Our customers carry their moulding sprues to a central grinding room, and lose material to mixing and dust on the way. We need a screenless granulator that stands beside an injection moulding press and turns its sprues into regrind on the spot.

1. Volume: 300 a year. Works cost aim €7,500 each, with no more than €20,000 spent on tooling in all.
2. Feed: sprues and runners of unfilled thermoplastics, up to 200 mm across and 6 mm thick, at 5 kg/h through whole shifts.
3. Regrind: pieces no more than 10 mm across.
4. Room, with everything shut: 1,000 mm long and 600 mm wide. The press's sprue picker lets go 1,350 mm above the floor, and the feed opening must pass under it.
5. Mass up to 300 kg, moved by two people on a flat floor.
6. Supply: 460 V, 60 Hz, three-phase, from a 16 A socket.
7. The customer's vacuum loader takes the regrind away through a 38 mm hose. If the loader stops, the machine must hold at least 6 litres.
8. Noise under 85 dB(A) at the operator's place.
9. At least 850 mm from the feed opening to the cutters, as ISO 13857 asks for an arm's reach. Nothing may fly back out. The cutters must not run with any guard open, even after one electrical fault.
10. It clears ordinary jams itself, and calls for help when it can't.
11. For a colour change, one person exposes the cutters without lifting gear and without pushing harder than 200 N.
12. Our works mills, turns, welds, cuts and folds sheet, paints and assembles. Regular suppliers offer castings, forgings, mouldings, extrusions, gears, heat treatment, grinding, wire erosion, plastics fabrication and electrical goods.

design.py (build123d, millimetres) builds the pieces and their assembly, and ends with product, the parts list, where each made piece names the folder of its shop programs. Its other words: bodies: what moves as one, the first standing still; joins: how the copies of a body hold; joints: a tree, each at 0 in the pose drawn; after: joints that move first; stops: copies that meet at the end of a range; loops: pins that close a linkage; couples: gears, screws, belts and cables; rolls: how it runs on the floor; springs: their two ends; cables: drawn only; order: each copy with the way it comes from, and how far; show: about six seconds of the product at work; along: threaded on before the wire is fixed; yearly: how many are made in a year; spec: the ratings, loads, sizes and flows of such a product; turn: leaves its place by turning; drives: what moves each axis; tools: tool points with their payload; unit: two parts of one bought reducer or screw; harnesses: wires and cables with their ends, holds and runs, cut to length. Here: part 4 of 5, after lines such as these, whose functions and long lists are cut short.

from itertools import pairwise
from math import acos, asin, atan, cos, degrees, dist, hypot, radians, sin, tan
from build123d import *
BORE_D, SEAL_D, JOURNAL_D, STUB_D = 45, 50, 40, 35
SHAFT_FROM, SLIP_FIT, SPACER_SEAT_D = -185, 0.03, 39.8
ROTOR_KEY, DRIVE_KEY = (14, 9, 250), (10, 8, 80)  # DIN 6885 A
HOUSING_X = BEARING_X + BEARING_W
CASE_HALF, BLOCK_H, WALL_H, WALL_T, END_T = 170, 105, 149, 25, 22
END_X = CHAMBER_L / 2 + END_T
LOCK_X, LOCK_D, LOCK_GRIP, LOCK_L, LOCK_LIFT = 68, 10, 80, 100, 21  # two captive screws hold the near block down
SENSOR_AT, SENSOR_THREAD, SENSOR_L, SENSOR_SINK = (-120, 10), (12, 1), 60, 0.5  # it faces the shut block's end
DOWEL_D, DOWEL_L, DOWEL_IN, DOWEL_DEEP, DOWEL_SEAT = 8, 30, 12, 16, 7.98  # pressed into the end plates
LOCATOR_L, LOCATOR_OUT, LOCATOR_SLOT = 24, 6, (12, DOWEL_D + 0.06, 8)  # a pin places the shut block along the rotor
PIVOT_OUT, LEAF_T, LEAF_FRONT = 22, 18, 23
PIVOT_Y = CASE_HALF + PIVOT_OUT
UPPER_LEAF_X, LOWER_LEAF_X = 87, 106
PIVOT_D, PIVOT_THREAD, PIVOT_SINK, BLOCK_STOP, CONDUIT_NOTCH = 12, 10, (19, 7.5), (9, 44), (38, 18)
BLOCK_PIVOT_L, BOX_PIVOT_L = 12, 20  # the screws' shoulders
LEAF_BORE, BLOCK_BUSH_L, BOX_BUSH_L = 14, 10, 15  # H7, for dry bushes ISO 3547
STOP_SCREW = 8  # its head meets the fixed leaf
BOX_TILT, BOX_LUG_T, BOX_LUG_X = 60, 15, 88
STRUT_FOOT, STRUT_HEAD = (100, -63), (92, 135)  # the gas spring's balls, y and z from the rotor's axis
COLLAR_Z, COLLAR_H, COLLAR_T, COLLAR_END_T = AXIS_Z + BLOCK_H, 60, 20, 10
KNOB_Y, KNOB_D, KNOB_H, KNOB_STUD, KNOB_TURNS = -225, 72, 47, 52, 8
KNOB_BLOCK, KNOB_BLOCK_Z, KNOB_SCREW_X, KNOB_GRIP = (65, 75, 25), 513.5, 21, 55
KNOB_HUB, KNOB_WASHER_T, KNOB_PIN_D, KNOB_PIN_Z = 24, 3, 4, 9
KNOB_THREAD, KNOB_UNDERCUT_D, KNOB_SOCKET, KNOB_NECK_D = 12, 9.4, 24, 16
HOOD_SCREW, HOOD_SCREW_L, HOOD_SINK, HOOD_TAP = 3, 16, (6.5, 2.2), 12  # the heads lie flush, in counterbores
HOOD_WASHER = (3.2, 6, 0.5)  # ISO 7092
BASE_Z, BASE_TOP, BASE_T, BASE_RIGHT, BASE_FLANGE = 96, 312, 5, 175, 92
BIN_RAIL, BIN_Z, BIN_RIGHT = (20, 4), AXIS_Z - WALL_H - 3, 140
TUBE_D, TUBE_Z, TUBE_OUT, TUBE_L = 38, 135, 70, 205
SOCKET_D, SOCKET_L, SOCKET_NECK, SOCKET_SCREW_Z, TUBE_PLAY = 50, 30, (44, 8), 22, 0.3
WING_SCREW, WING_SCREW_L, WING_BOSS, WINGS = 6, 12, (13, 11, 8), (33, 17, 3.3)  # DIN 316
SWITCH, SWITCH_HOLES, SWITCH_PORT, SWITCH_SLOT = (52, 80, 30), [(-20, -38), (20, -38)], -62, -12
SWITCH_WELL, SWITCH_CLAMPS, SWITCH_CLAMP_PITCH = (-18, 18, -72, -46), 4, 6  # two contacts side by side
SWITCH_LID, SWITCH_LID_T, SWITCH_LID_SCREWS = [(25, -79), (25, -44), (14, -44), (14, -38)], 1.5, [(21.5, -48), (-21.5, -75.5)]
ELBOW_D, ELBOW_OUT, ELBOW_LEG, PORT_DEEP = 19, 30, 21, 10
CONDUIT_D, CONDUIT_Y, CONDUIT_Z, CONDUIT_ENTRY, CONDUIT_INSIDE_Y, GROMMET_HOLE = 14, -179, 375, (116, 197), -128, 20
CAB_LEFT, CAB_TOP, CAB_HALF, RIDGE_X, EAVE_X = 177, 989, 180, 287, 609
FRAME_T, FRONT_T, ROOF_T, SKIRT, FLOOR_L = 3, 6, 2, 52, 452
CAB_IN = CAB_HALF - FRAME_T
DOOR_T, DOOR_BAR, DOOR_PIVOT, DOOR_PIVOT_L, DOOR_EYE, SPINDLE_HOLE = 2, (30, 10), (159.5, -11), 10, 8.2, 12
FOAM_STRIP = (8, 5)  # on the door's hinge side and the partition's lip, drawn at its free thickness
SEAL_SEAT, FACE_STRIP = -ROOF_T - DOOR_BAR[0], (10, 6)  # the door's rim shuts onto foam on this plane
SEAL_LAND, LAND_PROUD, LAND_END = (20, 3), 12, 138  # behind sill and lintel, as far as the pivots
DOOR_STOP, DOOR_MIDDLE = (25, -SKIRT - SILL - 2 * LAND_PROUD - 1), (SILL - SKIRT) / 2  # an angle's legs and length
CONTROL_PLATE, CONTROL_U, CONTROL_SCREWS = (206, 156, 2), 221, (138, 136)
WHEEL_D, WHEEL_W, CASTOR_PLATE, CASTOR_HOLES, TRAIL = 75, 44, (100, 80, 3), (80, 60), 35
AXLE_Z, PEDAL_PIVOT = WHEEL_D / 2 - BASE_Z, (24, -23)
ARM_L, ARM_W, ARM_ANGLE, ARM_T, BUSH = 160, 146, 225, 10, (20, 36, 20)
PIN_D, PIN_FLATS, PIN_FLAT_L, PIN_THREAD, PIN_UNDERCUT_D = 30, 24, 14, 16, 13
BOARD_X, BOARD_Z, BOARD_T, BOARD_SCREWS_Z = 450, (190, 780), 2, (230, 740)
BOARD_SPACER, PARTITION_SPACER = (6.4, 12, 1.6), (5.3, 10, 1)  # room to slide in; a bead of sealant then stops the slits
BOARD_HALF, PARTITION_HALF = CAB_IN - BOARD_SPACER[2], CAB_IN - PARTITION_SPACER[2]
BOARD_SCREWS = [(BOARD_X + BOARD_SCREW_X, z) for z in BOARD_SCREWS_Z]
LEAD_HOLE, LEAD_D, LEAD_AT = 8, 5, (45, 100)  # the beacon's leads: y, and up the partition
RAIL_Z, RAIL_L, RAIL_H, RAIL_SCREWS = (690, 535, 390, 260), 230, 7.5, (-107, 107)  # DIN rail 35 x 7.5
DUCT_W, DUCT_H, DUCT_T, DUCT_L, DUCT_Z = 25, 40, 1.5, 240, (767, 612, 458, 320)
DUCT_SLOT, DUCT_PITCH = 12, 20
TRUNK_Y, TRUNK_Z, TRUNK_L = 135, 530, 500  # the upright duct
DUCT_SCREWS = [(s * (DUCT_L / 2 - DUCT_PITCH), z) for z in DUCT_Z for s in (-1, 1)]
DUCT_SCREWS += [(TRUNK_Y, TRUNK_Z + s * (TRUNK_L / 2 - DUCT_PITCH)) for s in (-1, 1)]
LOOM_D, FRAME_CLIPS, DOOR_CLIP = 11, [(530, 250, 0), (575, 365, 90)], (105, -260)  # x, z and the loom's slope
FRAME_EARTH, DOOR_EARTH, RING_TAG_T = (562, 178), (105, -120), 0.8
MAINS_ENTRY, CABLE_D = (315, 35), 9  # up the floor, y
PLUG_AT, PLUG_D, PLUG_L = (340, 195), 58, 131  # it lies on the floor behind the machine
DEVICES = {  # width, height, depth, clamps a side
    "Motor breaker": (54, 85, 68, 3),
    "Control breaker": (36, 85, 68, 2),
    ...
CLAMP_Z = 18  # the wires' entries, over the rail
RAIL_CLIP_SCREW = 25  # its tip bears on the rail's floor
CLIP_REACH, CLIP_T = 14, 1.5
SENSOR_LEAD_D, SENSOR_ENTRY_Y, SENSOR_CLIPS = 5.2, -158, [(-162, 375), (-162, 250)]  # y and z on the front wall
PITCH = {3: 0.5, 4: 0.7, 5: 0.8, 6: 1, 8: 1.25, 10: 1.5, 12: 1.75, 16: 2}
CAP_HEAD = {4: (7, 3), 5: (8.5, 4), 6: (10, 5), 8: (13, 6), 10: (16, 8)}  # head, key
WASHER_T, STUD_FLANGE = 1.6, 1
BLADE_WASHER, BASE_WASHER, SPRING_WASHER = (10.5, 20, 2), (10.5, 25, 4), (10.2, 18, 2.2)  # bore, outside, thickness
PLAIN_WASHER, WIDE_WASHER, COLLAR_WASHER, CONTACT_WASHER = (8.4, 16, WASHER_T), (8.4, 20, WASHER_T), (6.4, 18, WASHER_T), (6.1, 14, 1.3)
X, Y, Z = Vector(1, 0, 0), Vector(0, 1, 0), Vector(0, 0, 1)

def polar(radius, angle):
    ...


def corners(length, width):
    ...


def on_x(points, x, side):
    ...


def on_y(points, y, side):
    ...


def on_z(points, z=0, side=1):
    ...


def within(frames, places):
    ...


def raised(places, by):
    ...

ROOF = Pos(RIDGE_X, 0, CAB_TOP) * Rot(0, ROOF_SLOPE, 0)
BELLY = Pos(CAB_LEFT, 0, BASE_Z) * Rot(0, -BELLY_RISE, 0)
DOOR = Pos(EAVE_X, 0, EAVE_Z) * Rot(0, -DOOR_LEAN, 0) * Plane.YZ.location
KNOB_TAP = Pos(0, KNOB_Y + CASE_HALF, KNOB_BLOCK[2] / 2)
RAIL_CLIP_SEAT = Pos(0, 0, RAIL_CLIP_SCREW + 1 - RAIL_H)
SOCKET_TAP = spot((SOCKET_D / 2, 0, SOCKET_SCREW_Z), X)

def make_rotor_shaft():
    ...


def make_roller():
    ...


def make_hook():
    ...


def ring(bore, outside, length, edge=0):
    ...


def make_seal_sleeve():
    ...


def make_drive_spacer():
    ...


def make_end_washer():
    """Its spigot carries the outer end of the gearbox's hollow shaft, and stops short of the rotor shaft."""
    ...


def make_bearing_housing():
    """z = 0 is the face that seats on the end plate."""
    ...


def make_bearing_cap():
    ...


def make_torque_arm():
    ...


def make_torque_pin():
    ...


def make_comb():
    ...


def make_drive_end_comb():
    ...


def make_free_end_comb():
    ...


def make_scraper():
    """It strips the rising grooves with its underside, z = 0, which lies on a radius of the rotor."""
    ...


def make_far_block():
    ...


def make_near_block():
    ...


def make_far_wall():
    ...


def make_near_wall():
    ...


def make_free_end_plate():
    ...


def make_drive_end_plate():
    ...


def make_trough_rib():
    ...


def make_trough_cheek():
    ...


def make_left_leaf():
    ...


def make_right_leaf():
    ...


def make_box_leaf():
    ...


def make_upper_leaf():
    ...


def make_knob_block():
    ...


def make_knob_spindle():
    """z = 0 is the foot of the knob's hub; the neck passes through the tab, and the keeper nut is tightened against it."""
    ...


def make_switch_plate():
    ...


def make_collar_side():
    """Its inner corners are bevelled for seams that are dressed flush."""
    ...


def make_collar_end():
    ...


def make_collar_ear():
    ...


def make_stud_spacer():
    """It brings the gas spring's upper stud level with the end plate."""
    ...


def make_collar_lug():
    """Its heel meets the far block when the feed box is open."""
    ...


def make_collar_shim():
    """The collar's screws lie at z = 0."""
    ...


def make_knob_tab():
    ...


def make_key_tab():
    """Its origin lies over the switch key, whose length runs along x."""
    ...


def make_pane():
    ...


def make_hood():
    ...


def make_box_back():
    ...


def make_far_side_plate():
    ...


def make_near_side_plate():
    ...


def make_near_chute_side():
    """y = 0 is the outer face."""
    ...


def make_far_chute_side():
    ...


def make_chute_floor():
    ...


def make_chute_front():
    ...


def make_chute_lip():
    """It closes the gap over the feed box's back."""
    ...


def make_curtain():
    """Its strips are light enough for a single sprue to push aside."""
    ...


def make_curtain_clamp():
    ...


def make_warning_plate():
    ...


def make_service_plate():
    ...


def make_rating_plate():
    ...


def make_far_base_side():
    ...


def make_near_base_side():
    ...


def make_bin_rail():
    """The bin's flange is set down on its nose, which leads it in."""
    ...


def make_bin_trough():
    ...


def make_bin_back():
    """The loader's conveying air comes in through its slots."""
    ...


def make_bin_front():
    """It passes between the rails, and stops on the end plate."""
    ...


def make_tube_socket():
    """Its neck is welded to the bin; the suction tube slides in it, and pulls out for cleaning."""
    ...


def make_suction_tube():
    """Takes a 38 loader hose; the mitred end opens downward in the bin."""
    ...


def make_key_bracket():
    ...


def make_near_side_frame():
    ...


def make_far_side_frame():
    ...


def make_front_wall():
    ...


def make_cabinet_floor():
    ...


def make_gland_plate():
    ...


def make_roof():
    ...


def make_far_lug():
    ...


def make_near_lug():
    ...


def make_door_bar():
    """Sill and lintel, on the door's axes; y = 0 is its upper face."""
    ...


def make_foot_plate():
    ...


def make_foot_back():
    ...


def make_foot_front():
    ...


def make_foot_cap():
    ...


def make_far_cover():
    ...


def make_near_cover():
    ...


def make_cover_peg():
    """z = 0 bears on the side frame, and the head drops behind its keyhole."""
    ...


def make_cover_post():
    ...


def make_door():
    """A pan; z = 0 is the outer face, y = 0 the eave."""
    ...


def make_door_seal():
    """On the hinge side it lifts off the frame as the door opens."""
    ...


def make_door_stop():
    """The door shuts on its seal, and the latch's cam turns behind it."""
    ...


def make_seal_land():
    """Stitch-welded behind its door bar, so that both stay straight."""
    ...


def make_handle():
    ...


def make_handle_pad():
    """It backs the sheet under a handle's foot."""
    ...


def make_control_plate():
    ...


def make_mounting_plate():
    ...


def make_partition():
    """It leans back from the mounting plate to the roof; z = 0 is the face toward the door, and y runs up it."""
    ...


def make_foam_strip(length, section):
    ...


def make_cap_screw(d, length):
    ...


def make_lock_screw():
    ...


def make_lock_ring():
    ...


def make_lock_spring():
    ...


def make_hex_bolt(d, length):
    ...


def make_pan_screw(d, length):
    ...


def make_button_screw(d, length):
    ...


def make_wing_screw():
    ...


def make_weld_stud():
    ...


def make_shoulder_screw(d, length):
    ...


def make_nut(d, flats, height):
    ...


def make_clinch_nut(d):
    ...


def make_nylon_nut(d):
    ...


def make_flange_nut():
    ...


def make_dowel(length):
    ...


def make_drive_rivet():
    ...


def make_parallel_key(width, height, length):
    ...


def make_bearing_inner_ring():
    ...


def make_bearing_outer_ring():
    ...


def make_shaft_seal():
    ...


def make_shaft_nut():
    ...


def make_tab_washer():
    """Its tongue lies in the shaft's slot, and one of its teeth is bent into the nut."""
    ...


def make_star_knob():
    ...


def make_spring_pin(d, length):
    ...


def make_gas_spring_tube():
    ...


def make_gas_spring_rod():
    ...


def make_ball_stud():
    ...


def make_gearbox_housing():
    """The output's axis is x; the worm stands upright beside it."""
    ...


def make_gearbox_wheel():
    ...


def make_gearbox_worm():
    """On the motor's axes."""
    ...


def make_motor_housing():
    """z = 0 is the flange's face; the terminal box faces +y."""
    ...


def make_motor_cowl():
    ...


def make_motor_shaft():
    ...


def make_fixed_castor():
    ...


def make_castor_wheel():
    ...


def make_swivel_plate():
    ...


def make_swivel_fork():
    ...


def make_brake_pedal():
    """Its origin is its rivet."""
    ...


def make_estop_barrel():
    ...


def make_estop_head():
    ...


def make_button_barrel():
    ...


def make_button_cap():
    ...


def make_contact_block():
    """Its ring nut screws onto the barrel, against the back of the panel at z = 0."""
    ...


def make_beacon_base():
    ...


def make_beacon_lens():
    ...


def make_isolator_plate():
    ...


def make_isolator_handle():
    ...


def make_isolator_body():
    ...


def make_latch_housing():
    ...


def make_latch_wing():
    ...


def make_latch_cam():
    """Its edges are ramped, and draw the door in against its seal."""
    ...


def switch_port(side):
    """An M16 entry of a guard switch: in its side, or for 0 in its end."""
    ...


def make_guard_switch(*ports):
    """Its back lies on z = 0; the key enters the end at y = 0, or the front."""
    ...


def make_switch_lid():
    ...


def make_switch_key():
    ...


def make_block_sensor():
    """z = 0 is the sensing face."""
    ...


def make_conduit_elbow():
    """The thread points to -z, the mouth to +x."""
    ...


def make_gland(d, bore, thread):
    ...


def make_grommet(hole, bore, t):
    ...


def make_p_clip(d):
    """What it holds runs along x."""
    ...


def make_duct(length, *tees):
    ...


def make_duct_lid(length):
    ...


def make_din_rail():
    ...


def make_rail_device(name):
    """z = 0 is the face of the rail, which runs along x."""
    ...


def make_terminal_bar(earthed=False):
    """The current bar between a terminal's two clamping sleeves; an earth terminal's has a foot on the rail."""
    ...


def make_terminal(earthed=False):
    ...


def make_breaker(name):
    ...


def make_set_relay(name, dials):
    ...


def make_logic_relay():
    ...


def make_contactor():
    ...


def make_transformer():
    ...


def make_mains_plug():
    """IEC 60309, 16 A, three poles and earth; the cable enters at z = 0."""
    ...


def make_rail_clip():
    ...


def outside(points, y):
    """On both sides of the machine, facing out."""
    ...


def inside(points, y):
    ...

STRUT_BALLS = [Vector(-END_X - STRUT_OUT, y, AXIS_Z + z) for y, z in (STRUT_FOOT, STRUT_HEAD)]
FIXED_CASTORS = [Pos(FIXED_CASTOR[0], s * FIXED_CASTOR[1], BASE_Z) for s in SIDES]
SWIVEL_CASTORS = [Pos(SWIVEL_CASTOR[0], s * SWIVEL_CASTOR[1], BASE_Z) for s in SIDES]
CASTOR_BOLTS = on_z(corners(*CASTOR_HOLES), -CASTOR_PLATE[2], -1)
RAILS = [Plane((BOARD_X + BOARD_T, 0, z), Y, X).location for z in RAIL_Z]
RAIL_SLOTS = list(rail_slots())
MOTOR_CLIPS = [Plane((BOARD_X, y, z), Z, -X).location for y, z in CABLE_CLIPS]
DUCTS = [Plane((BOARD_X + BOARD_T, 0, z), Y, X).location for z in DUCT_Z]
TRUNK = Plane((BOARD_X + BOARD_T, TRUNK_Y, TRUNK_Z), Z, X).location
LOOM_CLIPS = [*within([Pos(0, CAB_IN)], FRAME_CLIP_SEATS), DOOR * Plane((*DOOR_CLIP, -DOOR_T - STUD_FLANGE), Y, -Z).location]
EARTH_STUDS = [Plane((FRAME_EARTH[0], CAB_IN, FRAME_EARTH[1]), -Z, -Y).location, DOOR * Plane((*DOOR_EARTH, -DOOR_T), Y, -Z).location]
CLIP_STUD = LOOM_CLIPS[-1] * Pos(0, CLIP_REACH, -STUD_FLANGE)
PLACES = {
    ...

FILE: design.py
    "Mounting plate": [Pos(BOARD_X, 0)],
    "Mounting spacer": inside(BOARD_SCREWS, CAB_IN),
    "Mounting washer": inside(BOARD_SCREWS, BOARD_HALF - BOARD_T),
    "Mounting screw": inside(BOARD_SCREWS, BOARD_HALF - BOARD_T - CONTACT_WASHER[2]),
    "Mounting nut": outside(BOARD_SCREWS, CAB_HALF),
    "DIN rail": RAILS,
    "Rail screw": within(RAILS, on_z([(u, 0) for u in RAIL_SCREWS], 1)),
    "Rail nut": within(RAILS, on_z([(u, 0) for u in RAIL_SCREWS], -BOARD_T, -1)),
    **{name: [RAILS[rail] * Pos(u, 0, RAIL_H) for kind, rail, u in RAIL_SLOTS if kind == name] for name in DEVICES},
    "Rail clip screw": [RAILS[rail] * Pos(u, 0, RAIL_H) * RAIL_CLIP_SEAT for kind, rail, u in RAIL_SLOTS if kind == "Rail clip"],
    "Duct": DUCTS,
    "Duct lid": raised(DUCTS, DUCT_H),
    "Trunk duct": [TRUNK],
    "Trunk lid": raised([TRUNK], DUCT_H),
    "Duct screw": on_x(DUCT_SCREWS, BOARD_X + BOARD_T + DUCT_T, 1),
    "Duct nut": on_x(DUCT_SCREWS, BOARD_X, -1),
    "Earth stud": EARTH_STUDS,
    "Earth washer": raised(EARTH_STUDS, STUD_FLANGE + RING_TAG_T),
    "Earth nut": raised(EARTH_STUDS, STUD_FLANGE + RING_TAG_T + 1),
    "Clip stud": [CLIP_STUD],
    "Clip nut": raised([CLIP_STUD], STUD_FLANGE + 2 * CLIP_T),
    "Loom clip": LOOM_CLIPS,
    "Cable clip": MOTOR_CLIPS,
    "Clip screw": within([*MOTOR_CLIPS, *LOOM_CLIPS[:-1]], [Pos(0, CLIP_REACH, 2 * CLIP_T)]),
    "Cable clip nut": within(MOTOR_CLIPS, on_z([(0, CLIP_REACH)], -BOARD_T, -1)),
    "Loom clip nut": within(LOOM_CLIPS[:-1], on_z([(0, CLIP_REACH)], -FRAME_T, -1)),
    "Mains gland": within([BELLY], on_z([MAINS_ENTRY], 0, -1)),
    "Mains gland nut": within([BELLY], on_z([MAINS_ENTRY], FRAME_T)),
    "Mains plug": on_x([(PLUG_AT[1], PLUG_D / 2)], PLUG_AT[0], -1),
    "Fixed castor": FIXED_CASTORS,
    "Fixed wheel": within(FIXED_CASTORS, on_y([(0, AXLE_Z)], 0, 1)),
    "Fixed castor bolt": within(FIXED_CASTORS, CASTOR_BOLTS),
    "Castor nut": within(FIXED_CASTORS, on_z(corners(*CASTOR_HOLES), BASE_T)),
    "Swivel plate": SWIVEL_CASTORS,
    "Swivel fork": SWIVEL_CASTORS,
    "Swivel wheel": within(SWIVEL_CASTORS, on_y([(-TRAIL, AXLE_Z)], 0, 1)),
    "Brake pedal": within(SWIVEL_CASTORS, [Pos(PEDAL_PIVOT[0], 0, PEDAL_PIVOT[1])]),
    "Swivel castor bolt": within(SWIVEL_CASTORS, CASTOR_BOLTS),
}
PLACES |= {f"{name} bar": PLACES[name] for name in ("Terminal", "Earth terminal")}


def placed(name, piece):
    return [place * piece for place in PLACES[name]]


if __name__ == "__main__":
    assembly = Compound(children=[
        *placed("Rotor shaft", make_rotor_shaft()),  # Rotor shaft
        *placed("Rotor key", make_parallel_key(*ROTOR_KEY)),  # Rotor key
        *placed("Roller", make_roller()),  # Roller
        *placed("Hook", make_hook()),  # Hook
        *placed("Seal sleeve", make_seal_sleeve()),  # Seal sleeve
        *placed("Bearing inner ring", make_bearing_inner_ring()),  # Bearing inner ring
        *placed("Bearing outer ring", make_bearing_outer_ring()),  # Bearing outer ring
        *placed("Tab washer", make_tab_washer()),  # Tab washer
        *placed("Shaft nut", make_shaft_nut()),  # Shaft nut
        *placed("Shaft seal", make_shaft_seal()),  # Shaft seal
        *placed("Bearing housing", make_bearing_housing()),  # Bearing housing
        *placed("Housing screw", make_cap_screw(8, 20)),  # Housing screw
        *placed("Bearing cap", make_bearing_cap()),  # Bearing cap
        *placed("Cap screw", make_cap_screw(6, 30)),  # Cap screw
        *placed("Free end plate", make_free_end_plate()),  # Free end plate
        *placed("Drive end plate", make_drive_end_plate()),  # Drive end plate
        *placed("Near wall", make_near_wall()),  # Near wall
        *placed("Far wall", make_far_wall()),  # Far wall
        *placed("Near block", make_near_block()),  # Near block
        *placed("Far block", make_far_block()),  # Far block
        *placed("Case screw", make_cap_screw(10, 30)),  # Case screw
        *placed("Dowel", make_dowel(DOWEL_L)),  # Dowel
        *placed("Trough rib", make_trough_rib()),  # Trough rib
        *placed("Trough cheek", make_trough_cheek()),  # Trough cheek
        *placed("Cheek screw", make_cap_screw(6, 30)),  # Cheek screw
        *placed("Trough screw", make_cap_screw(8, 30)),  # Trough screw
        *placed("Drive end comb", make_drive_end_comb()),  # Drive end comb
        *placed("Comb", make_comb()),  # Comb
        *placed("Free end comb", make_free_end_comb()),  # Free end comb
        *placed("Comb washer", ring(*BLADE_WASHER)),  # Comb washer
        *placed("Comb bolt", make_hex_bolt(10, 35)),  # Comb bolt
        *placed("Scraper", make_scraper()),  # Scraper
        *placed("Scraper washer", ring(*BLADE_WASHER)),  # Scraper washer
        *placed("Scraper bolt", make_hex_bolt(10, 30)),  # Scraper bolt
        *placed("Left leaf", make_left_leaf()),  # Left leaf
        *placed("Right leaf", make_right_leaf()),  # Right leaf
        *placed("Upper leaf", make_upper_leaf()),  # Upper leaf
        *placed("Box leaf", make_box_leaf()),  # Box leaf
        *placed("Block bush", ring(PIVOT_D, LEAF_BORE, BLOCK_BUSH_L, 0.3)),  # Block bush
        *placed("Box bush", ring(PIVOT_D, LEAF_BORE, BOX_BUSH_L, 0.3)),  # Box bush
        *placed("Long leaf screw", make_cap_screw(8, 45)),  # Long leaf screw
        *placed("Short leaf screw", make_cap_screw(8, 25)),  # Short leaf screw
        *placed("Block pivot", make_shoulder_screw(PIVOT_D, BLOCK_PIVOT_L)),  # Block pivot
        *placed("Block stop screw", make_cap_screw(STOP_SCREW, 16)),  # Block stop screw
        *placed("Lock screw", make_lock_screw()),  # Lock screw
        *placed("Lock ring", make_lock_ring()),  # Lock ring
        *placed("Lock spring", make_lock_spring()),  # Lock spring
        *placed("Locating pin", make_dowel(LOCATOR_L)),  # Locating pin
        *placed("Knob block", make_knob_block()),  # Knob block
        *placed("Knob block screw", make_cap_screw(8, 70)),  # Knob block screw
        *placed("Drive spacer", make_drive_spacer()),  # Drive spacer
        *placed("Drive key", make_parallel_key(*DRIVE_KEY)),  # Drive key
        *placed("End washer", make_end_washer()),  # End washer
        *placed("End bolt", make_hex_bolt(12, 80)),  # End bolt
        *placed("Gearbox housing", make_gearbox_housing()),  # Gearbox housing
        *placed("Gearbox wheel", make_gearbox_wheel()),  # Gearbox wheel
        *placed("Gearbox worm", make_gearbox_worm()),  # Gearbox worm
        *placed("Motor housing", make_motor_housing()),  # Motor housing
        *placed("Motor cowl", make_motor_cowl()),  # Motor cowl
        *placed("Motor shaft", make_motor_shaft()),  # Motor shaft
        *placed("Motor gland", make_gland(20, CABLE_D, 9)),  # Motor gland
        *placed("Motor bolt", make_hex_bolt(6, 20)),  # Motor bolt
        *placed("Torque arm", make_torque_arm()),  # Torque arm
        *placed("Arm screw", make_cap_screw(10, 25)),  # Arm screw
        *placed("Arm bush", ring(*BUSH, 1)),  # Arm bush
        *placed("Torque pin", make_torque_pin()),  # Torque pin
        *placed("Collar side", make_collar_side()),  # Collar side
        *placed("Collar end", make_collar_end()),  # Collar end
        *placed("Collar ear", make_collar_ear()),  # Collar ear
        *placed("Collar lug", make_collar_lug()),  # Collar lug
        *placed("Collar shim", make_collar_shim()),  # Collar shim
        *placed("Knob tab", make_knob_tab()),  # Knob tab
        *placed("Key tab", make_key_tab()),  # Key tab
        *placed("Box pivot", make_shoulder_screw(PIVOT_D, BOX_PIVOT_L)),  # Box pivot
        *placed("Stud spacer", make_stud_spacer()),  # Stud spacer
        *placed("Ball stud", make_ball_stud()),  # Ball stud
        *placed("Gas spring rod", make_gas_spring_rod()),  # Gas spring rod
        *placed("Gas spring tube", make_gas_spring_tube()),  # Gas spring tube
        *placed("Knob washer", ring(13, 37, KNOB_WASHER_T)),  # Knob washer
        *placed("Star knob", make_star_knob()),  # Star knob
        *placed("Knob spindle", make_knob_spindle()),  # Knob spindle
        *placed("Knob pin", make_spring_pin(KNOB_PIN_D, KNOB_HUB)),  # Knob pin
        *placed("Keeper nut", make_flange_nut()),  # Keeper nut
        *placed("Pane", make_pane()),  # Pane
        *placed("Hood", make_hood()),  # Hood
        *placed("Box back", make_box_back()),  # Box back
        *placed("Hood washer", ring(*HOOD_WASHER)),  # Hood washer
        *placed("Hood screw", make_button_screw(HOOD_SCREW, HOOD_SCREW_L)),  # Hood screw
        *placed("Near side plate", make_near_side_plate()),  # Near side plate
        *placed("Far side plate", make_far_side_plate()),  # Far side plate
        *placed("Near chute side", make_near_chute_side()),  # Near chute side
        *placed("Far chute side", make_far_chute_side()),  # Far chute side
        *placed("Chute floor", make_chute_floor()),  # Chute floor
        *placed("Chute front", make_chute_front()),  # Chute front
        *placed("Chute lip", make_chute_lip()),  # Chute lip
        *placed("Pane washer", ring(*PLAIN_WASHER)),  # Pane washer
        *placed("Plate screw", make_button_screw(8, 30)),  # Plate screw
        *placed("Plate washer", ring(*WIDE_WASHER)),  # Plate washer
        *placed("Plate nut", make_nylon_nut(8)),  # Plate nut
        *placed("Chute screw", make_button_screw(8, 30)),  # Chute screw
        *placed("Chute washer", ring(*WIDE_WASHER)),  # Chute washer
        *placed("Chute nut", make_nylon_nut(8)),  # Chute nut
        *placed("Collar washer", ring(*COLLAR_WASHER)),  # Collar washer
        *placed("Collar screw", make_cap_screw(6, 45)),  # Collar screw
        *placed("Collar nut washer", ring(*COLLAR_WASHER)),  # Collar nut washer
        *placed("Collar nut", make_nylon_nut(6)),  # Collar nut
        *placed("Curtain", make_curtain()),  # Curtain
        *placed("Curtain clamp", make_curtain_clamp()),  # Curtain clamp
        *placed("Curtain screw", make_pan_screw(4, 12)),  # Curtain screw
        *placed("Curtain nut", make_nylon_nut(4)),  # Curtain nut
        *placed("Warning plate", make_warning_plate()),  # Warning plate
        *placed("Service plate", make_service_plate()),  # Service plate
        *placed("Rating plate", make_rating_plate()),  # Rating plate
        *placed("Box rivet", make_drive_rivet()),  # Box rivet
        *placed("Cover rivet", make_drive_rivet()),  # Cover rivet
        *placed("Near base side", make_near_base_side()),  # Near base side
        *placed("Far base side", make_far_base_side()),  # Far base side
        *placed("Bin rail", make_bin_rail()),  # Bin rail
        *placed("Base washer", ring(*BASE_WASHER)),  # Base washer
        *placed("Base spring washer", ring(*SPRING_WASHER)),  # Base spring washer
        *placed("Base screw", make_cap_screw(10, 35)),  # Base screw
        *placed("Lug washer", ring(*PLAIN_WASHER)),  # Lug washer
        *placed("Lug bolt", make_hex_bolt(8, 16)),  # Lug bolt
        *placed("Bin trough", make_bin_trough()),  # Bin trough
        *placed("Bin front", make_bin_front()),  # Bin front
        *placed("Bin back", make_bin_back()),  # Bin back
        *placed("Suction tube", make_suction_tube()),  # Suction tube
        *placed("Tube socket", make_tube_socket()),  # Tube socket
        *placed("Wing screw", make_wing_screw()),  # Wing screw
        *placed("Key bracket", make_key_bracket()),  # Key bracket
        *placed("Handle", make_handle()),  # Handle
        *placed("Handle pad", make_handle_pad()),  # Handle pad
        *placed("Handle screw", make_cap_screw(5, 16)),  # Handle screw
        *placed("Switch plate", make_switch_plate()),  # Switch plate
        *placed("Switch plate screw", make_cap_screw(6, 16)),  # Switch plate screw
        *placed("Box switch", make_guard_switch(1)),  # Box switch
        *placed("Bin switch", make_guard_switch(-1, 0)),  # Bin switch
        *placed("Box switch lid", make_switch_lid()),  # Box switch lid
        *placed("Bin switch lid", make_switch_lid()),  # Bin switch lid
        *placed("Lid screw", make_pan_screw(3, 8)),  # Lid screw
        *placed("Box switch screw", make_cap_screw(5, 35)),  # Box switch screw
        *placed("Bin switch screw", make_cap_screw(5, 40)),  # Bin switch screw
        *placed("Switch key", make_switch_key()),  # Switch key
        *placed("Key screw", make_pan_screw(5, 12)),  # Key screw
        *placed("Conduit elbow", make_conduit_elbow()),  # Conduit elbow
        *placed("Conduit gland", make_gland(16, CONDUIT_D, 8)),  # Conduit gland
        *placed("Base grommet", make_grommet(GROMMET_HOLE, CONDUIT_D, BASE_T)),  # Base grommet
        *placed("Wall grommet", make_grommet(GROMMET_HOLE, CONDUIT_D, FRONT_T)),  # Wall grommet
        *placed("Cable clip", make_p_clip(CABLE_D)),  # Cable clip
        *placed("Clip screw", make_pan_screw(4, 8)),  # Clip screw
        *placed("Cable clip nut", make_clinch_nut(4)),  # Cable clip nut
        *placed("Loom clip nut", make_clinch_nut(4)),  # Loom clip nut
        *placed("Near side frame", make_near_side_frame()),  # Near side frame
        *placed("Far side frame", make_far_side_frame()),  # Far side frame
        *placed("Front wall", make_front_wall()),  # Front wall
        *placed("Cabinet floor", make_cabinet_floor()),  # Cabinet floor
        *placed("Gland plate", make_gland_plate()),  # Gland plate
        *placed("Loop gland", make_gland(16, CONDUIT_D, 10)),  # Loop gland
        *placed("Loop gland nut", make_nut(16, 22, 5)),  # Loop gland nut
        *placed("Bay gland", make_gland(20, CABLE_D, 10)),  # Bay gland
        *placed("Bay gland nut", make_nut(20, 26, 6)),  # Bay gland nut
        *placed("Block sensor", make_block_sensor()),  # Block sensor
        *placed("Sensor nut", make_nut(12, 18, 6)),  # Sensor nut
        *placed("Lead clip", make_p_clip(SENSOR_LEAD_D)),  # Lead clip
        *placed("Lead clip screw", make_pan_screw(4, 8)),  # Lead clip screw
        *placed("Lead gland", make_gland(12, SENSOR_LEAD_D, 9)),  # Lead gland
        *placed("Lead gland nut", make_nut(12, 17, 5)),  # Lead gland nut
        *placed("Partition", make_partition()),  # Partition
        *placed("Partition seal", make_foam_strip(2 * CAB_IN, FOAM_STRIP)),  # Partition seal
        *placed("Partition spacer", ring(*PARTITION_SPACER)),  # Partition spacer
        *placed("Partition screw", make_cap_screw(5, 10)),  # Partition screw
        *placed("Partition nut", make_clinch_nut(5)),  # Partition nut
        *placed("Lead grommet", make_grommet(LEAD_HOLE, LEAD_D, BOARD_T)),  # Lead grommet
        *placed("Roof", make_roof()),  # Roof
        *placed("Near lug", make_near_lug()),  # Near lug
        *placed("Far lug", make_far_lug()),  # Far lug
        *placed("Door bar", make_door_bar()),  # Door bar
        *placed("Foot plate", make_foot_plate()),  # Foot plate
        *placed("Foot back", make_foot_back()),  # Foot back
        *placed("Foot front", make_foot_front()),  # Foot front
        *placed("Foot cap", make_foot_cap()),  # Foot cap
        *placed("Near cover", make_near_cover()),  # Near cover
        *placed("Far cover", make_far_cover()),  # Far cover
        *placed("Cover peg", make_cover_peg()),  # Cover peg
        *placed("Cover post", make_cover_post()),  # Cover post
        *placed("Cover washer", ring(*CONTACT_WASHER)),  # Cover washer
        *placed("Cover screw", make_hex_bolt(6, 16)),  # Cover screw
        *placed("Door", make_door()),  # Door
        *placed("Door seal", make_door_seal()),  # Door seal
        *placed("Door pivot", make_shoulder_screw(8, DOOR_PIVOT_L)),  # Door pivot
        *placed("Door washer", ring(*PLAIN_WASHER)),  # Door washer
        *placed("Door stop", make_door_stop()),  # Door stop
        *placed("Stop seal", make_foam_strip(DOOR_STOP[1] + 1, FACE_STRIP)),  # Stop seal
        *placed("Seal land", make_seal_land()),  # Seal land
        *placed("Land seal", make_foam_strip(CAB_IN + LAND_END, FACE_STRIP)),  # Land seal
        *placed("Door stop screw", make_cap_screw(5, 10)),  # Door stop screw
        *placed("Door stop nut", make_clinch_nut(5)),  # Door stop nut
        *placed("Latch housing", make_latch_housing()),  # Latch housing
        *placed("Latch wing", make_latch_wing()),  # Latch wing
        *placed("Latch cam", make_latch_cam()),  # Latch cam
        *placed("Latch nut", make_nut(22, 27, 5)),  # Latch nut
        *placed("Isolator plate", make_isolator_plate()),  # Isolator plate
        *placed("Isolator handle", make_isolator_handle()),  # Isolator handle
        *placed("Isolator body", make_isolator_body()),  # Isolator body
        *placed("Isolator screw", make_pan_screw(4, 12)),  # Isolator screw
        *placed("Control plate", make_control_plate()),  # Control plate
        *placed("Control screw", make_pan_screw(4, 8)),  # Control screw
        *placed("Control nut", make_clinch_nut(4)),  # Control nut
        *placed("Emergency disc", ring(22.5, 60, 1)),  # Emergency disc
        *placed("Emergency stop barrel", make_estop_barrel()),  # Emergency stop barrel
        *placed("Emergency stop head", make_estop_head()),  # Emergency stop head
        *placed("Emergency stop contacts", make_contact_block()),  # Emergency stop contacts
        *placed("Start barrel", make_button_barrel()),  # Start barrel
        *placed("Start button", make_button_cap()),  # Start button
        *placed("Start contacts", make_contact_block()),  # Start contacts
        *placed("Stop barrel", make_button_barrel()),  # Stop barrel
        *placed("Stop button", make_button_cap()),  # Stop button
        *placed("Stop contacts", make_contact_block()),  # Stop contacts
        *placed("Beacon base", make_beacon_base()),  # Beacon base
        *placed("Beacon lens", make_beacon_lens()),  # Beacon lens
        *placed("Beacon nut", make_nut(22, 27, 5)),  # Beacon nut
        *placed("Mounting plate", make_mounting_plate()),  # Mounting plate
        *placed("Mounting spacer", ring(*BOARD_SPACER)),  # Mounting spacer
        *placed("Mounting washer", ring(*CONTACT_WASHER)),  # Mounting washer
        *placed("Mounting screw", make_hex_bolt(6, 16)),  # Mounting screw
        *placed("Mounting nut", make_clinch_nut(6)),  # Mounting nut
        *placed("DIN rail", make_din_rail()),  # DIN rail
        *placed("Rail screw", make_pan_screw(4, 6)),  # Rail screw
        *placed("Rail nut", make_clinch_nut(4)),  # Rail nut
        *placed("Motor breaker", make_breaker("Motor breaker")),  # Motor breaker
        *placed("Control breaker", make_breaker("Control breaker")),  # Control breaker
        *placed("Transformer", make_transformer()),  # Transformer
        *placed("Breaker contact", make_rail_device("Breaker contact")),  # Breaker contact
        *placed("Safety relay", make_rail_device("Safety relay")),  # Safety relay
        *placed("Logic relay", make_logic_relay()),  # Logic relay
        *placed("Current relay", make_set_relay("Current relay", 2)),  # Current relay
        *placed("Contactor", make_contactor()),  # Contactor
        *placed("Overload relay", make_set_relay("Overload relay", 1)),  # Overload relay
        *placed("Terminal", make_terminal()),  # Terminal
        *placed("Terminal bar", make_terminal_bar()),  # Terminal bar
        *placed("Earth terminal", make_terminal(earthed=True)),  # Earth terminal
        *placed("Earth terminal bar", make_terminal_bar(earthed=True)),  # Earth terminal bar
        *placed("Rail clip", make_rail_clip()),  # Rail clip
        *placed("Rail clip screw", make_cap_screw(4, RAIL_CLIP_SCREW)),  # Rail clip screw
        *placed("Duct", make_duct(DUCT_L)),  # Duct
        *placed("Duct lid", make_duct_lid(DUCT_L)),  # Duct lid
        *placed("Trunk duct", make_duct(TRUNK_L, *[z - TRUNK_Z for z in DUCT_Z])),  # Trunk duct
        *placed("Trunk lid", make_duct_lid(TRUNK_L)),  # Trunk lid
        *placed("Duct screw", make_pan_screw(4, 6)),  # Duct screw
        *placed("Duct nut", make_clinch_nut(4)),  # Duct nut
        *placed("Earth stud", make_weld_stud()),  # Earth stud
        *placed("Earth washer", ring(5.3, 10, 1)),  # Earth washer
        *placed("Earth nut", make_nylon_nut(5)),  # Earth nut
        *placed("Clip stud", make_weld_stud()),  # Clip stud
        *placed("Clip nut", make_nylon_nut(5)),  # Clip nut
        *placed("Loom clip", make_p_clip(LOOM_D)),  # Loom clip
        *placed("Mains gland", make_gland(20, CABLE_D, 10)),  # Mains gland
        *placed("Mains gland nut", make_nut(20, 26, 6)),  # Mains gland nut
        *placed("Mains plug", make_mains_plug()),  # Mains plug
        *placed("Fixed castor", make_fixed_castor()),  # Fixed castor
        *placed("Fixed wheel", make_castor_wheel()),  # Fixed wheel
        *placed("Fixed castor bolt", make_hex_bolt(8, 20)),  # Fixed castor bolt
        *placed("Castor nut", make_nylon_nut(8)),  # Castor nut
        *placed("Swivel plate", make_swivel_plate()),  # Swivel plate
        *placed("Swivel fork", make_swivel_fork()),  # Swivel fork
        *placed("Swivel wheel", make_castor_wheel()),  # Swivel wheel
        *placed("Brake pedal", make_brake_pedal()),  # Brake pedal
        *placed("Swivel castor bolt", make_hex_bolt(8, 12)),  # Swivel castor bolt
    ])


# The product's tables

S235, DC01, C45, STAINLESS, ALUMINIUM = "mild steel S235", "steel DC01", "steel C45", "stainless steel 304", "aluminium 5052-H32"
LINED_STRIP = "mild steel strip with sintered bronze and PTFE lining"
BLACK, WHITE = "#17181b paint", "#ececf1 paint"
GEARBOX_UNIT = "worm gearbox 090, ratio 50, bore 35, motor 80 B14, 340 N m"
MOTOR_UNIT = "IEC induction motor 80 B14, 0.86 kW, 1680 rpm, 460 V 60 Hz"
LATCH_UNIT = "quarter-turn wing latch 22 with cylinder lock, opened by key only, cam 45"
LOCK_UNIT = "captive socket cap screw M10 x 100, 10.9, with its snap ring"
STRUT_UNIT = "gas spring 22/10, 300 N, 185 to 285 between ball joints M8, oil-damped both ways to 50 mm/s at 1 kN"
CONTACT_UNIT = "toothed contact washer M6, 14 x 1.3, NF E 25-511, pressed flat"
BOX_SWITCH_UNIT = "safety key switch 52 x 80, 2 NC, 24 V 2 A, one entry"
BIN_SWITCH_UNIT = "safety key switch 52 x 80, 2 NC, 24 V 2 A, two entries, 30 N detent"
ISOLATOR_UNIT = "rotary isolator switch 3-pole 20 A 690 V, padlockable, with terminal shroud"
ESTOP_UNIT = "emergency stop button for a 22 hole, tall head 40, latching, 2 NC"
START_UNIT = "guarded push button for a 22 hole, sprung, 1 NO"
STOP_UNIT = "guarded push button for a 22 hole, sprung, 1 NC"
BEACON_UNIT = "amber LED beacon lamp 70, 24 V 2 W, with UL 1015 leads"
GLAND_UNIT = "cable gland M20 x 1.5 with locknut"
CONDUIT_GLAND_UNIT = "straight gland M16 for conduit 10, with locknut"
LEAD_GLAND_UNIT = "cable gland M12 x 1.5 with locknut"
SENSOR_UNIT = "inductive safety sensor M12 x 1, flush, range 4, two monitored outputs, PL d, 24 V DC, with lead"
TERMINAL_UNIT = "screw terminal for a 35 rail, 2.5 mm2, 24 A 800 V"
EARTH_TERMINAL_UNIT = "earthing screw terminal for a 35 rail, 2.5 mm2"
FIXED_UNIT = "fixed castor, nylon wheel 75 x 44, plate 100 x 80, 150 kg"
SWIVEL_UNIT = "swivel castor with brake, nylon wheel 75 x 44, plate 100 x 80, 150 kg"
MOTOR_TORQUE, ROTOR_TORQUE, STALL_TORQUE = 4.9, 175, 400  # N m; 72% gets through the worm
KNOB_OUT = 360 * KNOB_TURNS
BLOCK_SWING = 180 - degrees(asin((LEAF_FRONT + CAP_HEAD[STOP_SCREW][0] / 2) / hypot(*BLOCK_STOP)) + atan(BLOCK_STOP[0] / BLOCK_STOP[1]))
BOX_OPEN = {"knob.turn": KNOB_OUT, "feed box": BOX_TILT}
STRUT_OPEN = Vertex(STRUT_BALLS[1]).rotate(Axis((0, PIVOT_Y, COLLAR_Z), -X), BOX_TILT).center()
STRUT_TRAVEL = (STRUT_OPEN - STRUT_BALLS[0]).length - dist(STRUT_FOOT, STRUT_HEAD)
LOCK_OUT = 360 * LOCK_LIFT / PITCH[LOCK_D]
UNLOCKED = {f"lock screw {k}.turn": LOCK_OUT for k in (1, 2)}
BIN_OUT = END_X + BIN_RIGHT + 3
BIN_HANDLE_FIXINGS = ("Handle pad-5", "Handle pad-6", "Handle screw-5", "Handle screw-6")
DOOR_STUDS = ("Earth stud-2", "Clip stud", "Earth washer-2", "Earth nut-2", "Loom clip-3", "Clip nut")
COMB_ROW = ("Drive end comb", "Comb", "Free end comb", "Comb washer", "Comb bolt")


def made(material, finish, *names, **more):
    return {name: {"folder": name.lower().replace(" ", "_"), "material": material, "finish": finish, **more} for name in names}


def unit(name, material, finish, grams, tapped=None, **more):
    return {"bought": name, "material": material, "finish": finish, "grams": grams, **({"threads": tapped} if tapped else {}), **more}


def point(place, *local):
    return [round(v, 4) for v in (place * Pos(*local)).position]


def axis(place, way=Z):
    return [round(v, 6) + 0 for v in (place * Pos(way)).position - place.position]


def threads(places, d, length, pitch=None, male=False):
    return [{"male": male, "d": d, "pitch": pitch or PITCH[d], "from": point(p), "to": point(p, 0, 0, -length)} for p in places]

def switch_threads(*ports):
    return threads([switch_port(side) for side in ports], 16, 8, 1.5) + threads(on_z(SWITCH_LID_SCREWS, SWITCH[2]), 3, 8)


def copies(*names):
    """A piece's name stands for all its copies."""
    return [copy for name in names for copy in ([f"{name}-{k + 1}" for k in range(len(PLACES[name]))] if name in PLACES else [name])]


def place_of(copy):
    piece, _, number = copy.rpartition("-")
    return PLACES[piece][int(number) - 1]


def with_bar(copy):
    """A rail device and, if it is a terminal, its current bar, on which the wires end."""
    piece, _, number = copy.rpartition("-")
    return [copy, *[f"{piece} bar-{number}"] * (f"{piece} bar" in PLACES)]


def half(which, *names):
    """The first or the second half of each piece's copies."""
    return [copy for name in names for k, copy in enumerate(copies(name)) if 2 * k // len(PLACES[name]) == which]


def put(*names, way=None, travel=60):
    return {"put": copies(*names), **({"from": list(way), "travel": travel} if way is not None else {})}


def fit(*names, travel=50, then=()):
    """Steps that bring each copy in along its own axis; then is the rest of its way, going outward."""
    steps = []
    for name in names:
        ways = {}
        for copy in copies(name):
            ways.setdefault(tuple(axis(place_of(copy))), []).append(copy)
        steps += [{"put": batch, "path": [list(Vector(way) * travel), *map(list, then)]} for way, batch in ways.items()]
    return steps


def through_roof(copy, first):
    """The step of a piece behind the door: it passes in front of the switchgear and through the control plate's opening."""
    start = place_of(copy).position + first
    hatch = (ROOF * Pos(CONTROL_U + 35, 15)).position
    way = [start, Vector(570, start.Y * 0.85, start.Z), Vector(570, start.Y * 0.85, 810), Vector(hatch.X, hatch.Y, 830), hatch + Z * 250]
    return {"put": [copy], "path": [list(first), *[list(b - a) for a, b in zip(way, way[1:])]]}


def group(name, *steps):
    return {"group": name, "steps": list(steps)}


def with_nuts(sheet):
    return [put(sheet), *fit(*CLINCHED[sheet], travel=10)]


def joined(kind, first, *others):
    return [[other, copy, kind] for copy in copies(first) for other in copies(*others)]


def joint(name, kind, on, place, way=Z, **more):
    return {"name": name, "type": kind, "on": on, "moves": name, "at": point(place), "axis": axis(place, way), **more}


def mate(copy, standard, place):
    return [copy, standard, point(place), axis(place)]


def port_end(copy, port, deep):
    return {"on": copy, "by": "screw", "at": point(port, 0, 0, -deep), "out": axis(port), "row": axis(port, Y), "pitch": 3}


def switch_end(copy):
    """The clamps of a guard switch's two contacts."""
    return clamp_row(copy, (0, SWITCH_WELL[-1], SWITCH[2] / 2), -Y, "11 12 21 22", SWITCH_CLAMP_PITCH, "screw")


def terminal_end(second):
    """The undersides of four terminals, of which the second is named."""
    pitch, height, *_ = DEVICES["Terminal"]
    return clamp_row(second, (pitch / 2, -height / 2, CLAMP_Z), -Y, "1 2 3 4", pitch)


def hold(copy, at, along):
    return {"by": copy, "at": point(place_of(copy), *at), "along": axis(place_of(copy), along)}


def power_cable(name, nets, second, far_end, holds, way):
    """A four-core cable that fans out into four terminals."""
    cores = zip(nets, ("brown", "black", "grey", "green-yellow"), (MAINS_AMPS,) * 3 + (0,))
    return {"name": name, "after": "@switchgear", "holds": holds, "runs": [["far", *way, "terminals"]],
            "ends": {"far": far_end, "terminals": terminal_end(second)},
            "cables": [{"kind": "4x1.5 cable 600 V", "d": CABLE_D, "from": "far", "to": "terminals",
                        "cores": [[net, str(k), str(k), colour, amps] for k, (net, colour, amps) in enumerate(cores, 1)]}]}


ROOF_UP, DOOR_OUT, DOOR_UP = Vector(axis(ROOF)), Vector(axis(DOOR)), Vector(axis(DOOR, Y))
BUSHED_LEAVES = list(zip(copies("Left leaf", "Right leaf", "Box leaf"), copies("Block bush", "Box bush")))
CLINCHED = {
    "Near side frame": [*half(0, "Mounting nut", "Partition nut"), "Door stop nut"],
    "Far side frame": [*half(1, "Mounting nut", "Partition nut"), "Loom clip nut"],
    "Roof": ["Control nut"],
    "Mounting plate": ["Rail nut", "Duct nut", "Cable clip nut"],
}
RAIL_COPIES = [(rail, f"{name}-{sum(slot[0] == name for slot in RAIL_SLOTS[:k + 1])}") for k, (name, rail, _) in enumerate(RAIL_SLOTS)]
BOX_ELBOW, BIN_ELBOW, MAINS_PLUG = map(place_of, copies("Conduit elbow", "Mains plug"))
ELBOW_MOUTH, GLAND_MOUTH = (ELBOW_LEG - 5, 0, ELBOW_OUT), (0, 0, 12)
CONDUIT_WAY = [[-LOWER_LEAF_X, CONDUIT_Y, CONDUIT_Z], [0, CONDUIT_Y, CONDUIT_Z + 11], [LOWER_LEAF_X, CONDUIT_Y, CONDUIT_Z], [137, -188, 342],
               [124, -195, 287], [114, -207, 228]]

# Wiring
POWER_WIRE, GUARD_WIRE, EARTH_WIRE = "1.5 mm2 black 600 V", "0.5 mm2 blue", "1.5 mm2 green-yellow"
CONTROL_WIRE, RETURN_WIRE = "0.5 mm2 blue 600 V", "0.5 mm2 white 600 V"  # they share the ducts with the 460 V wires, IEC 60204-1
MAINS_AMPS, CONTROL_AMPS, COIL_AMPS = 2.1, 0.8, 0.2
FORK_Y, FORK_LEAD = (35, 80), 12  # where wires leave a duct; their least way along it
UNDERPASS = 8  # the near terminals' wires lie so much deeper in their duct than the contactors'
CLAMPS = {  # tag: copy, upper clamps, lower clamps
    "T1": ("Transformer-1", "X1 X2", "H1 H2"),
    "Q2": ("Control breaker-1", "1 3", "2 4"),
    "Q1": ("Motor breaker-1", "1 3 5", "2 4 6"),
    "Q3": ("Breaker contact-1", "13", "14"),
    "K0": ("Safety relay-1", "A1 S12 S22 13 23", "A2 S33 S34 14 24"),
    "K3": ("Logic relay-1", "A1 A2 I1 I2 I3 I4 I5 I6", "13 14 23 24 33 34 43 44"),
    "F2": ("Current relay-1", "A1 11 E1", "A2 14 E2"),  # closes at 2.8 A, about 270 N m at the rotor
    **{tag: (copy, "1 3 5 21 31 A1", "2 4 6 22 32 A2") for tag, copy in zip(("K4", "K1", "K2"), copies("Contactor"))},  # line, forward, reverse
    "F1": ("Overload relay-1", "1 3 5 95", "2 4 6 96"),
    **{f"X{k}": (copy, "1", "") for k, copy in enumerate(copies("Terminal", "Earth terminal"), 1)},
}
NETS = {  # each is wired from clamp to clamp; Q0 isolator, S1 emergency stop, S2 stop, S3 start, P1 beacon, E1 and E2 earth studs
    (POWER_WIRE, MAINS_AMPS): {
        "L1": "X12.1 Q0.1", "L2": "X13.1 Q0.3", "L3": "X14.1 Q0.5",
        "L1A": "Q0.2 Q1.1 Q2.1", "L2A": "Q0.4 Q1.3 Q2.3", "L3A": "Q0.6 Q1.5", "H1": "Q2.2 T1.H1", "H2": "Q2.4 T1.H2",
        "L1B": "Q1.2 F2.E1", "L1C": "F2.E2 K4.1", "L2B": "Q1.4 K4.3", "L3B": "Q1.6 K4.5",
        "L1D": "K4.2 K2.5 K1.1", "L2D": "K4.4 K2.3 K1.3", "L3D": "K4.6 K2.1 K1.5",
        "U1": "K1.2 K2.2 F1.1", "V1": "K1.4 K2.4 F1.3", "W1": "K1.6 K2.6 F1.5", "U": "F1.2 X9.1", "V": "F1.4 X10.1", "W": "F1.6 X11.1"},
    (CONTROL_WIRE, CONTROL_AMPS): {
        "24V": "S3.3 S2.1 T1.X1 K0.A1 K3.A1 K0.13 F2.A1 K0.23 F2.11 K3.33 F1.95 X1.1"},
    (CONTROL_WIRE, COIL_AMPS): {
        "BLOCK_A": "X3.1 S1.11", "ESTOP_A": "S1.12 X5.1", "SAFE_A": "X6.1 K0.S12",
        "BLOCK_B": "X4.1 S1.21", "ESTOP_B": "S1.22 X7.1", "SAFE_B": "X8.1 K0.S22",
        "CHECK1": "K0.S33 K4.31", "CHECK2": "K4.32 K1.32", "CHECK3": "K1.31 K2.31", "CHECK4": "K2.32 K0.S34",
        "LINE": "K0.14 K4.A1", "ENABLE": "K3.13 K0.24 K3.23 K3.I5",
        "START": "S3.4 K3.I1", "STOP": "S2.2 K3.I2", "JAM": "F2.14 K3.I3", "COOL": "F1.96 Q3.13", "HEALTHY": "Q3.14 K3.I4",
        "AHEAD": "K3.14 K2.21", "FORWARD": "K2.22 K1.A1", "BACK": "K3.24 K1.21", "REVERSE": "K1.22 K2.A1", "ALARM": "K3.34 P1.1"},
    (RETURN_WIRE, CONTROL_AMPS): {"0V": "P1.2 T1.X2 K3.A2 K0.A2 F2.A2 K2.A2 K1.A2 K4.A2 X2.1", "0V>PE": "X2.1 X15.1"},
    (EARTH_WIRE, 0): {"PE": "X16.1 E1.1", "PE_DOOR": "X17.1 E2.1"},
}


def clamp_row(copy, at, out, names, pitch, by="ferrule"):
    place, names = place_of(copy) * Pos(at), names.split()
    pins = {name: point(place, (k - (len(names) - 1) / 2) * pitch, 0) for k, name in enumerate(names)}
    return {"on": with_bar(copy)[-1], "by": by, "at": point(place), "out": axis(place, out), "row": axis(place, X), "pins": pins}


def panel_wiring():
    """From the clamps into the ducts, along the trunk, and from its ends to roof, door and side frame."""
    ends = {
        "Q0 top": clamp_row("Isolator body-1", (0, 30, -30), Y, "1 3 5", 12),
        "Q0 foot": clamp_row("Isolator body-1", (0, -30, -30), -Y, "2 4 6", 12),
        "S1": clamp_row("Emergency stop contacts-1", (0, 0, -46), -Z, "11 12 21 22", 8),
        "S2": clamp_row("Stop contacts-1", (0, 0, -46), -Z, "1 2", 20),
        "S3": clamp_row("Start contacts-1", (0, 0, -46), -Z, "3 4", 20),
        "P1": clamp_row("Beacon base-1", (0, 0, -22), -Z, "1 2", 3, "lead"),
        **{f"E{k}": {"on": f"Earth stud-{k}", "by": "ring M5", "at": point(stud, 0, 0, STUD_FLANGE), "out": axis(stud, -X)}
           for k, stud in enumerate(EARTH_STUDS, 1)},
    }
    holds = {
        **{f"loom{k}": hold(f"Loom clip-{k}", (0, 0, LOOM_D / 2 + CLIP_T), X) for k in (1, 2, 3)},
        "door": {"at": point(DOOR, 80, -205, -24), "along": axis(DOOR, (Y - X).normalized())},
        "lead": hold("Lead grommet-1", (0, 0, -BOARD_T / 2), Z),
        "roof": {"at": [495, 85, 812], "along": [0, 1, 0]},
    }
    runs = [
        ["trunk0", 110, [480, TRUNK_Y, 795], "roof", 140, "S1"], ["roof", 100, "S2"], ["roof", 145, "S3"], ["roof", 125, "lead", 148, "P1"],
        {"via": ["trunk3", 85, "loom1", 145, "loom2", 280, "loom3"], "cover": "spiral"}, ["loom1", 82, "E1"],
        ["loom3", 66, "door", 85, "E2"], ["door", 95, "Q0 foot"], ["door", 148, point(DOOR, 40, -122, -30), "Q0 top"],
    ]
    level = RAIL_H + CLAMP_Z
    for d, duct in enumerate(DUCTS):
        holds |= {f"fork{d}{k}": {"at": point(duct, y, 0, level), "along": [0, 1, 0]} for k, y in enumerate(FORK_Y)}
        holds[f"trunk{d}"] = {"at": point(duct, TRUNK_Y, -DUCT_W, level), "along": [0, 0, 1]}
        runs.append({"via": [f"fork{d}0", FORK_Y[1] - FORK_Y[0], f"fork{d}1"], "in": f"Duct-{d + 1}"})
        runs.append({"via": [f"fork{d}1", TRUNK_Y - FORK_Y[1] + DUCT_W - 3, point(duct, TRUNK_Y, 0, level), f"trunk{d}"], "dressed": True})
        if d:
            runs.append({"via": [f"trunk{d - 1}", DUCT_Z[d - 1] - DUCT_Z[d], f"trunk{d}"], "in": "Trunk duct-1"})
    for tag, (copy, upper, lower) in CLAMPS.items():
        width, height, *_ = DEVICES[copy.rpartition("-")[0]]
        for side, out, names in (("top", Y, upper), ("foot", -Y, lower)):
            if names:
                ends[f"{tag} {side}"] = end = clamp_row(copy, out * height / 2 + Z * CLAMP_Z, out, names, width / len(names.split()))
                _, y, z = end["at"]
                d = min(range(len(DUCT_Z)), key=lambda n: abs(DUCT_Z[n] - z))
                slot = DUCT_PITCH * round(y / DUCT_PITCH)
                k = int(slot + FORK_LEAD > FORK_Y[0])
                layer = level - UNDERPASS if tag.startswith("X") and slot < 0 else level
                way = [point(DUCTS[d], slot + u, -out.Y * v, layer) for u, v in ((2, 2), (0, DUCT_W / 2))]
                runs.append({"via": [f"fork{d}{k}", round(FORK_Y[k] - slot + abs(DUCT_Z[d] - z)) - 5, *way, f"{tag} {side}"]})
    pins = {f"{name.split()[0]}.{pin}": f"{name}.{pin}" for name, end in ends.items() for pin in end.get("pins", "1")}
    wires = [[net, pins[a], pins[b], *wire] for wire, nets in NETS.items() for net, chain in nets.items() for a, b in pairwise(chain.split())]
    return {"name": "Panel", "after": copies("Clip screw")[-1], "ends": ends, "holds": holds, "runs": runs, "wires": wires}


product = {
    "name": "Screenless beside-the-press granulator",
    "yearly": 300,
    "pieces": {
        **made("alloy steel 42CrMo4", "steel", "Rotor shaft",
               threads=threads([Pos(0, 0, 1 - HOUSING_X)], JOURNAL_D, 1 - HOUSING_X - SHAFT_FROM, 1.5, True)),
        **made("tool steel D2", "steel", "Roller", "Hook", "Drive end comb", "Comb", "Free end comb", "Scraper"),
        **made(C45, "steel", "Seal sleeve"),
        **made(C45, "blackened steel", "Bearing housing", "Bearing cap", "Drive spacer", "End washer", "Stud spacer"),
        **made(S235, BLACK, "Free end plate", "Near wall", "Far wall", "Torque arm", "Collar side", "Collar end", "Collar ear", "Collar lug",
               "Key tab", "Near base side", "Far base side", "Bin rail", "Handle", "Switch plate", "Near side frame", "Far side frame", "Front wall",
               "Cabinet floor", "Gland plate", "Near lug", "Far lug", "Door bar", "Foot plate", "Foot back", "Foot front", "Foot cap", "Door stop",
               "Seal land"),
        **made("structural steel S355", BLACK, "Knob tab"),
        **made(S235, BLACK, "Drive end plate", threads=threads(on_x([polar(ARM_L, ARM_ANGLE)], 0, 1), PIN_THREAD, END_T)
               + threads(on_x([SENSOR_AT], 0, 1), SENSOR_THREAD[0], END_T, SENSOR_THREAD[1])),
        **made(C45, BLACK, "Near block", "Far block", "Left leaf", "Right leaf", "Upper leaf", "Box leaf"),
        **made(C45, BLACK, "Knob block", threads=threads([KNOB_TAP], KNOB_THREAD, KNOB_BLOCK[2])),
        **made(S235, "blackened steel", "Trough rib"),
        **made("structural steel S355", "blackened steel", "Trough cheek"),
        **made(C45, "blackened steel", "Torque pin", threads=threads([Pos()], PIN_THREAD, END_T, male=True)),
        **made(C45, "zinc steel", "Knob spindle", threads=threads([Pos(0, 0, 24 - KNOB_STUD)], KNOB_THREAD, 24, male=True)),
        **made("PC", "clear", "Pane", "Hood", "Box back"),
        **made("spring steel", "steel", "Lock spring"),
        **made(DC01, WHITE, "Near side plate", "Far side plate", "Near chute side", "Far chute side", "Chute floor", "Chute front", "Chute lip",
               "Near cover", "Far cover"),
        **made("PVC", "#c9cbc0 plastic", "Curtain", flexible=True),  # plasticised
        **made(STAINLESS, "stainless steel", "Collar shim", "Curtain clamp", "Handle pad", "Bin trough", "Bin front", "Bin back", "Suction tube"),
        **made(STAINLESS, "stainless steel", "Tube socket", threads=threads([SOCKET_TAP], WING_SCREW, (SOCKET_D - TUBE_D) / 2)),
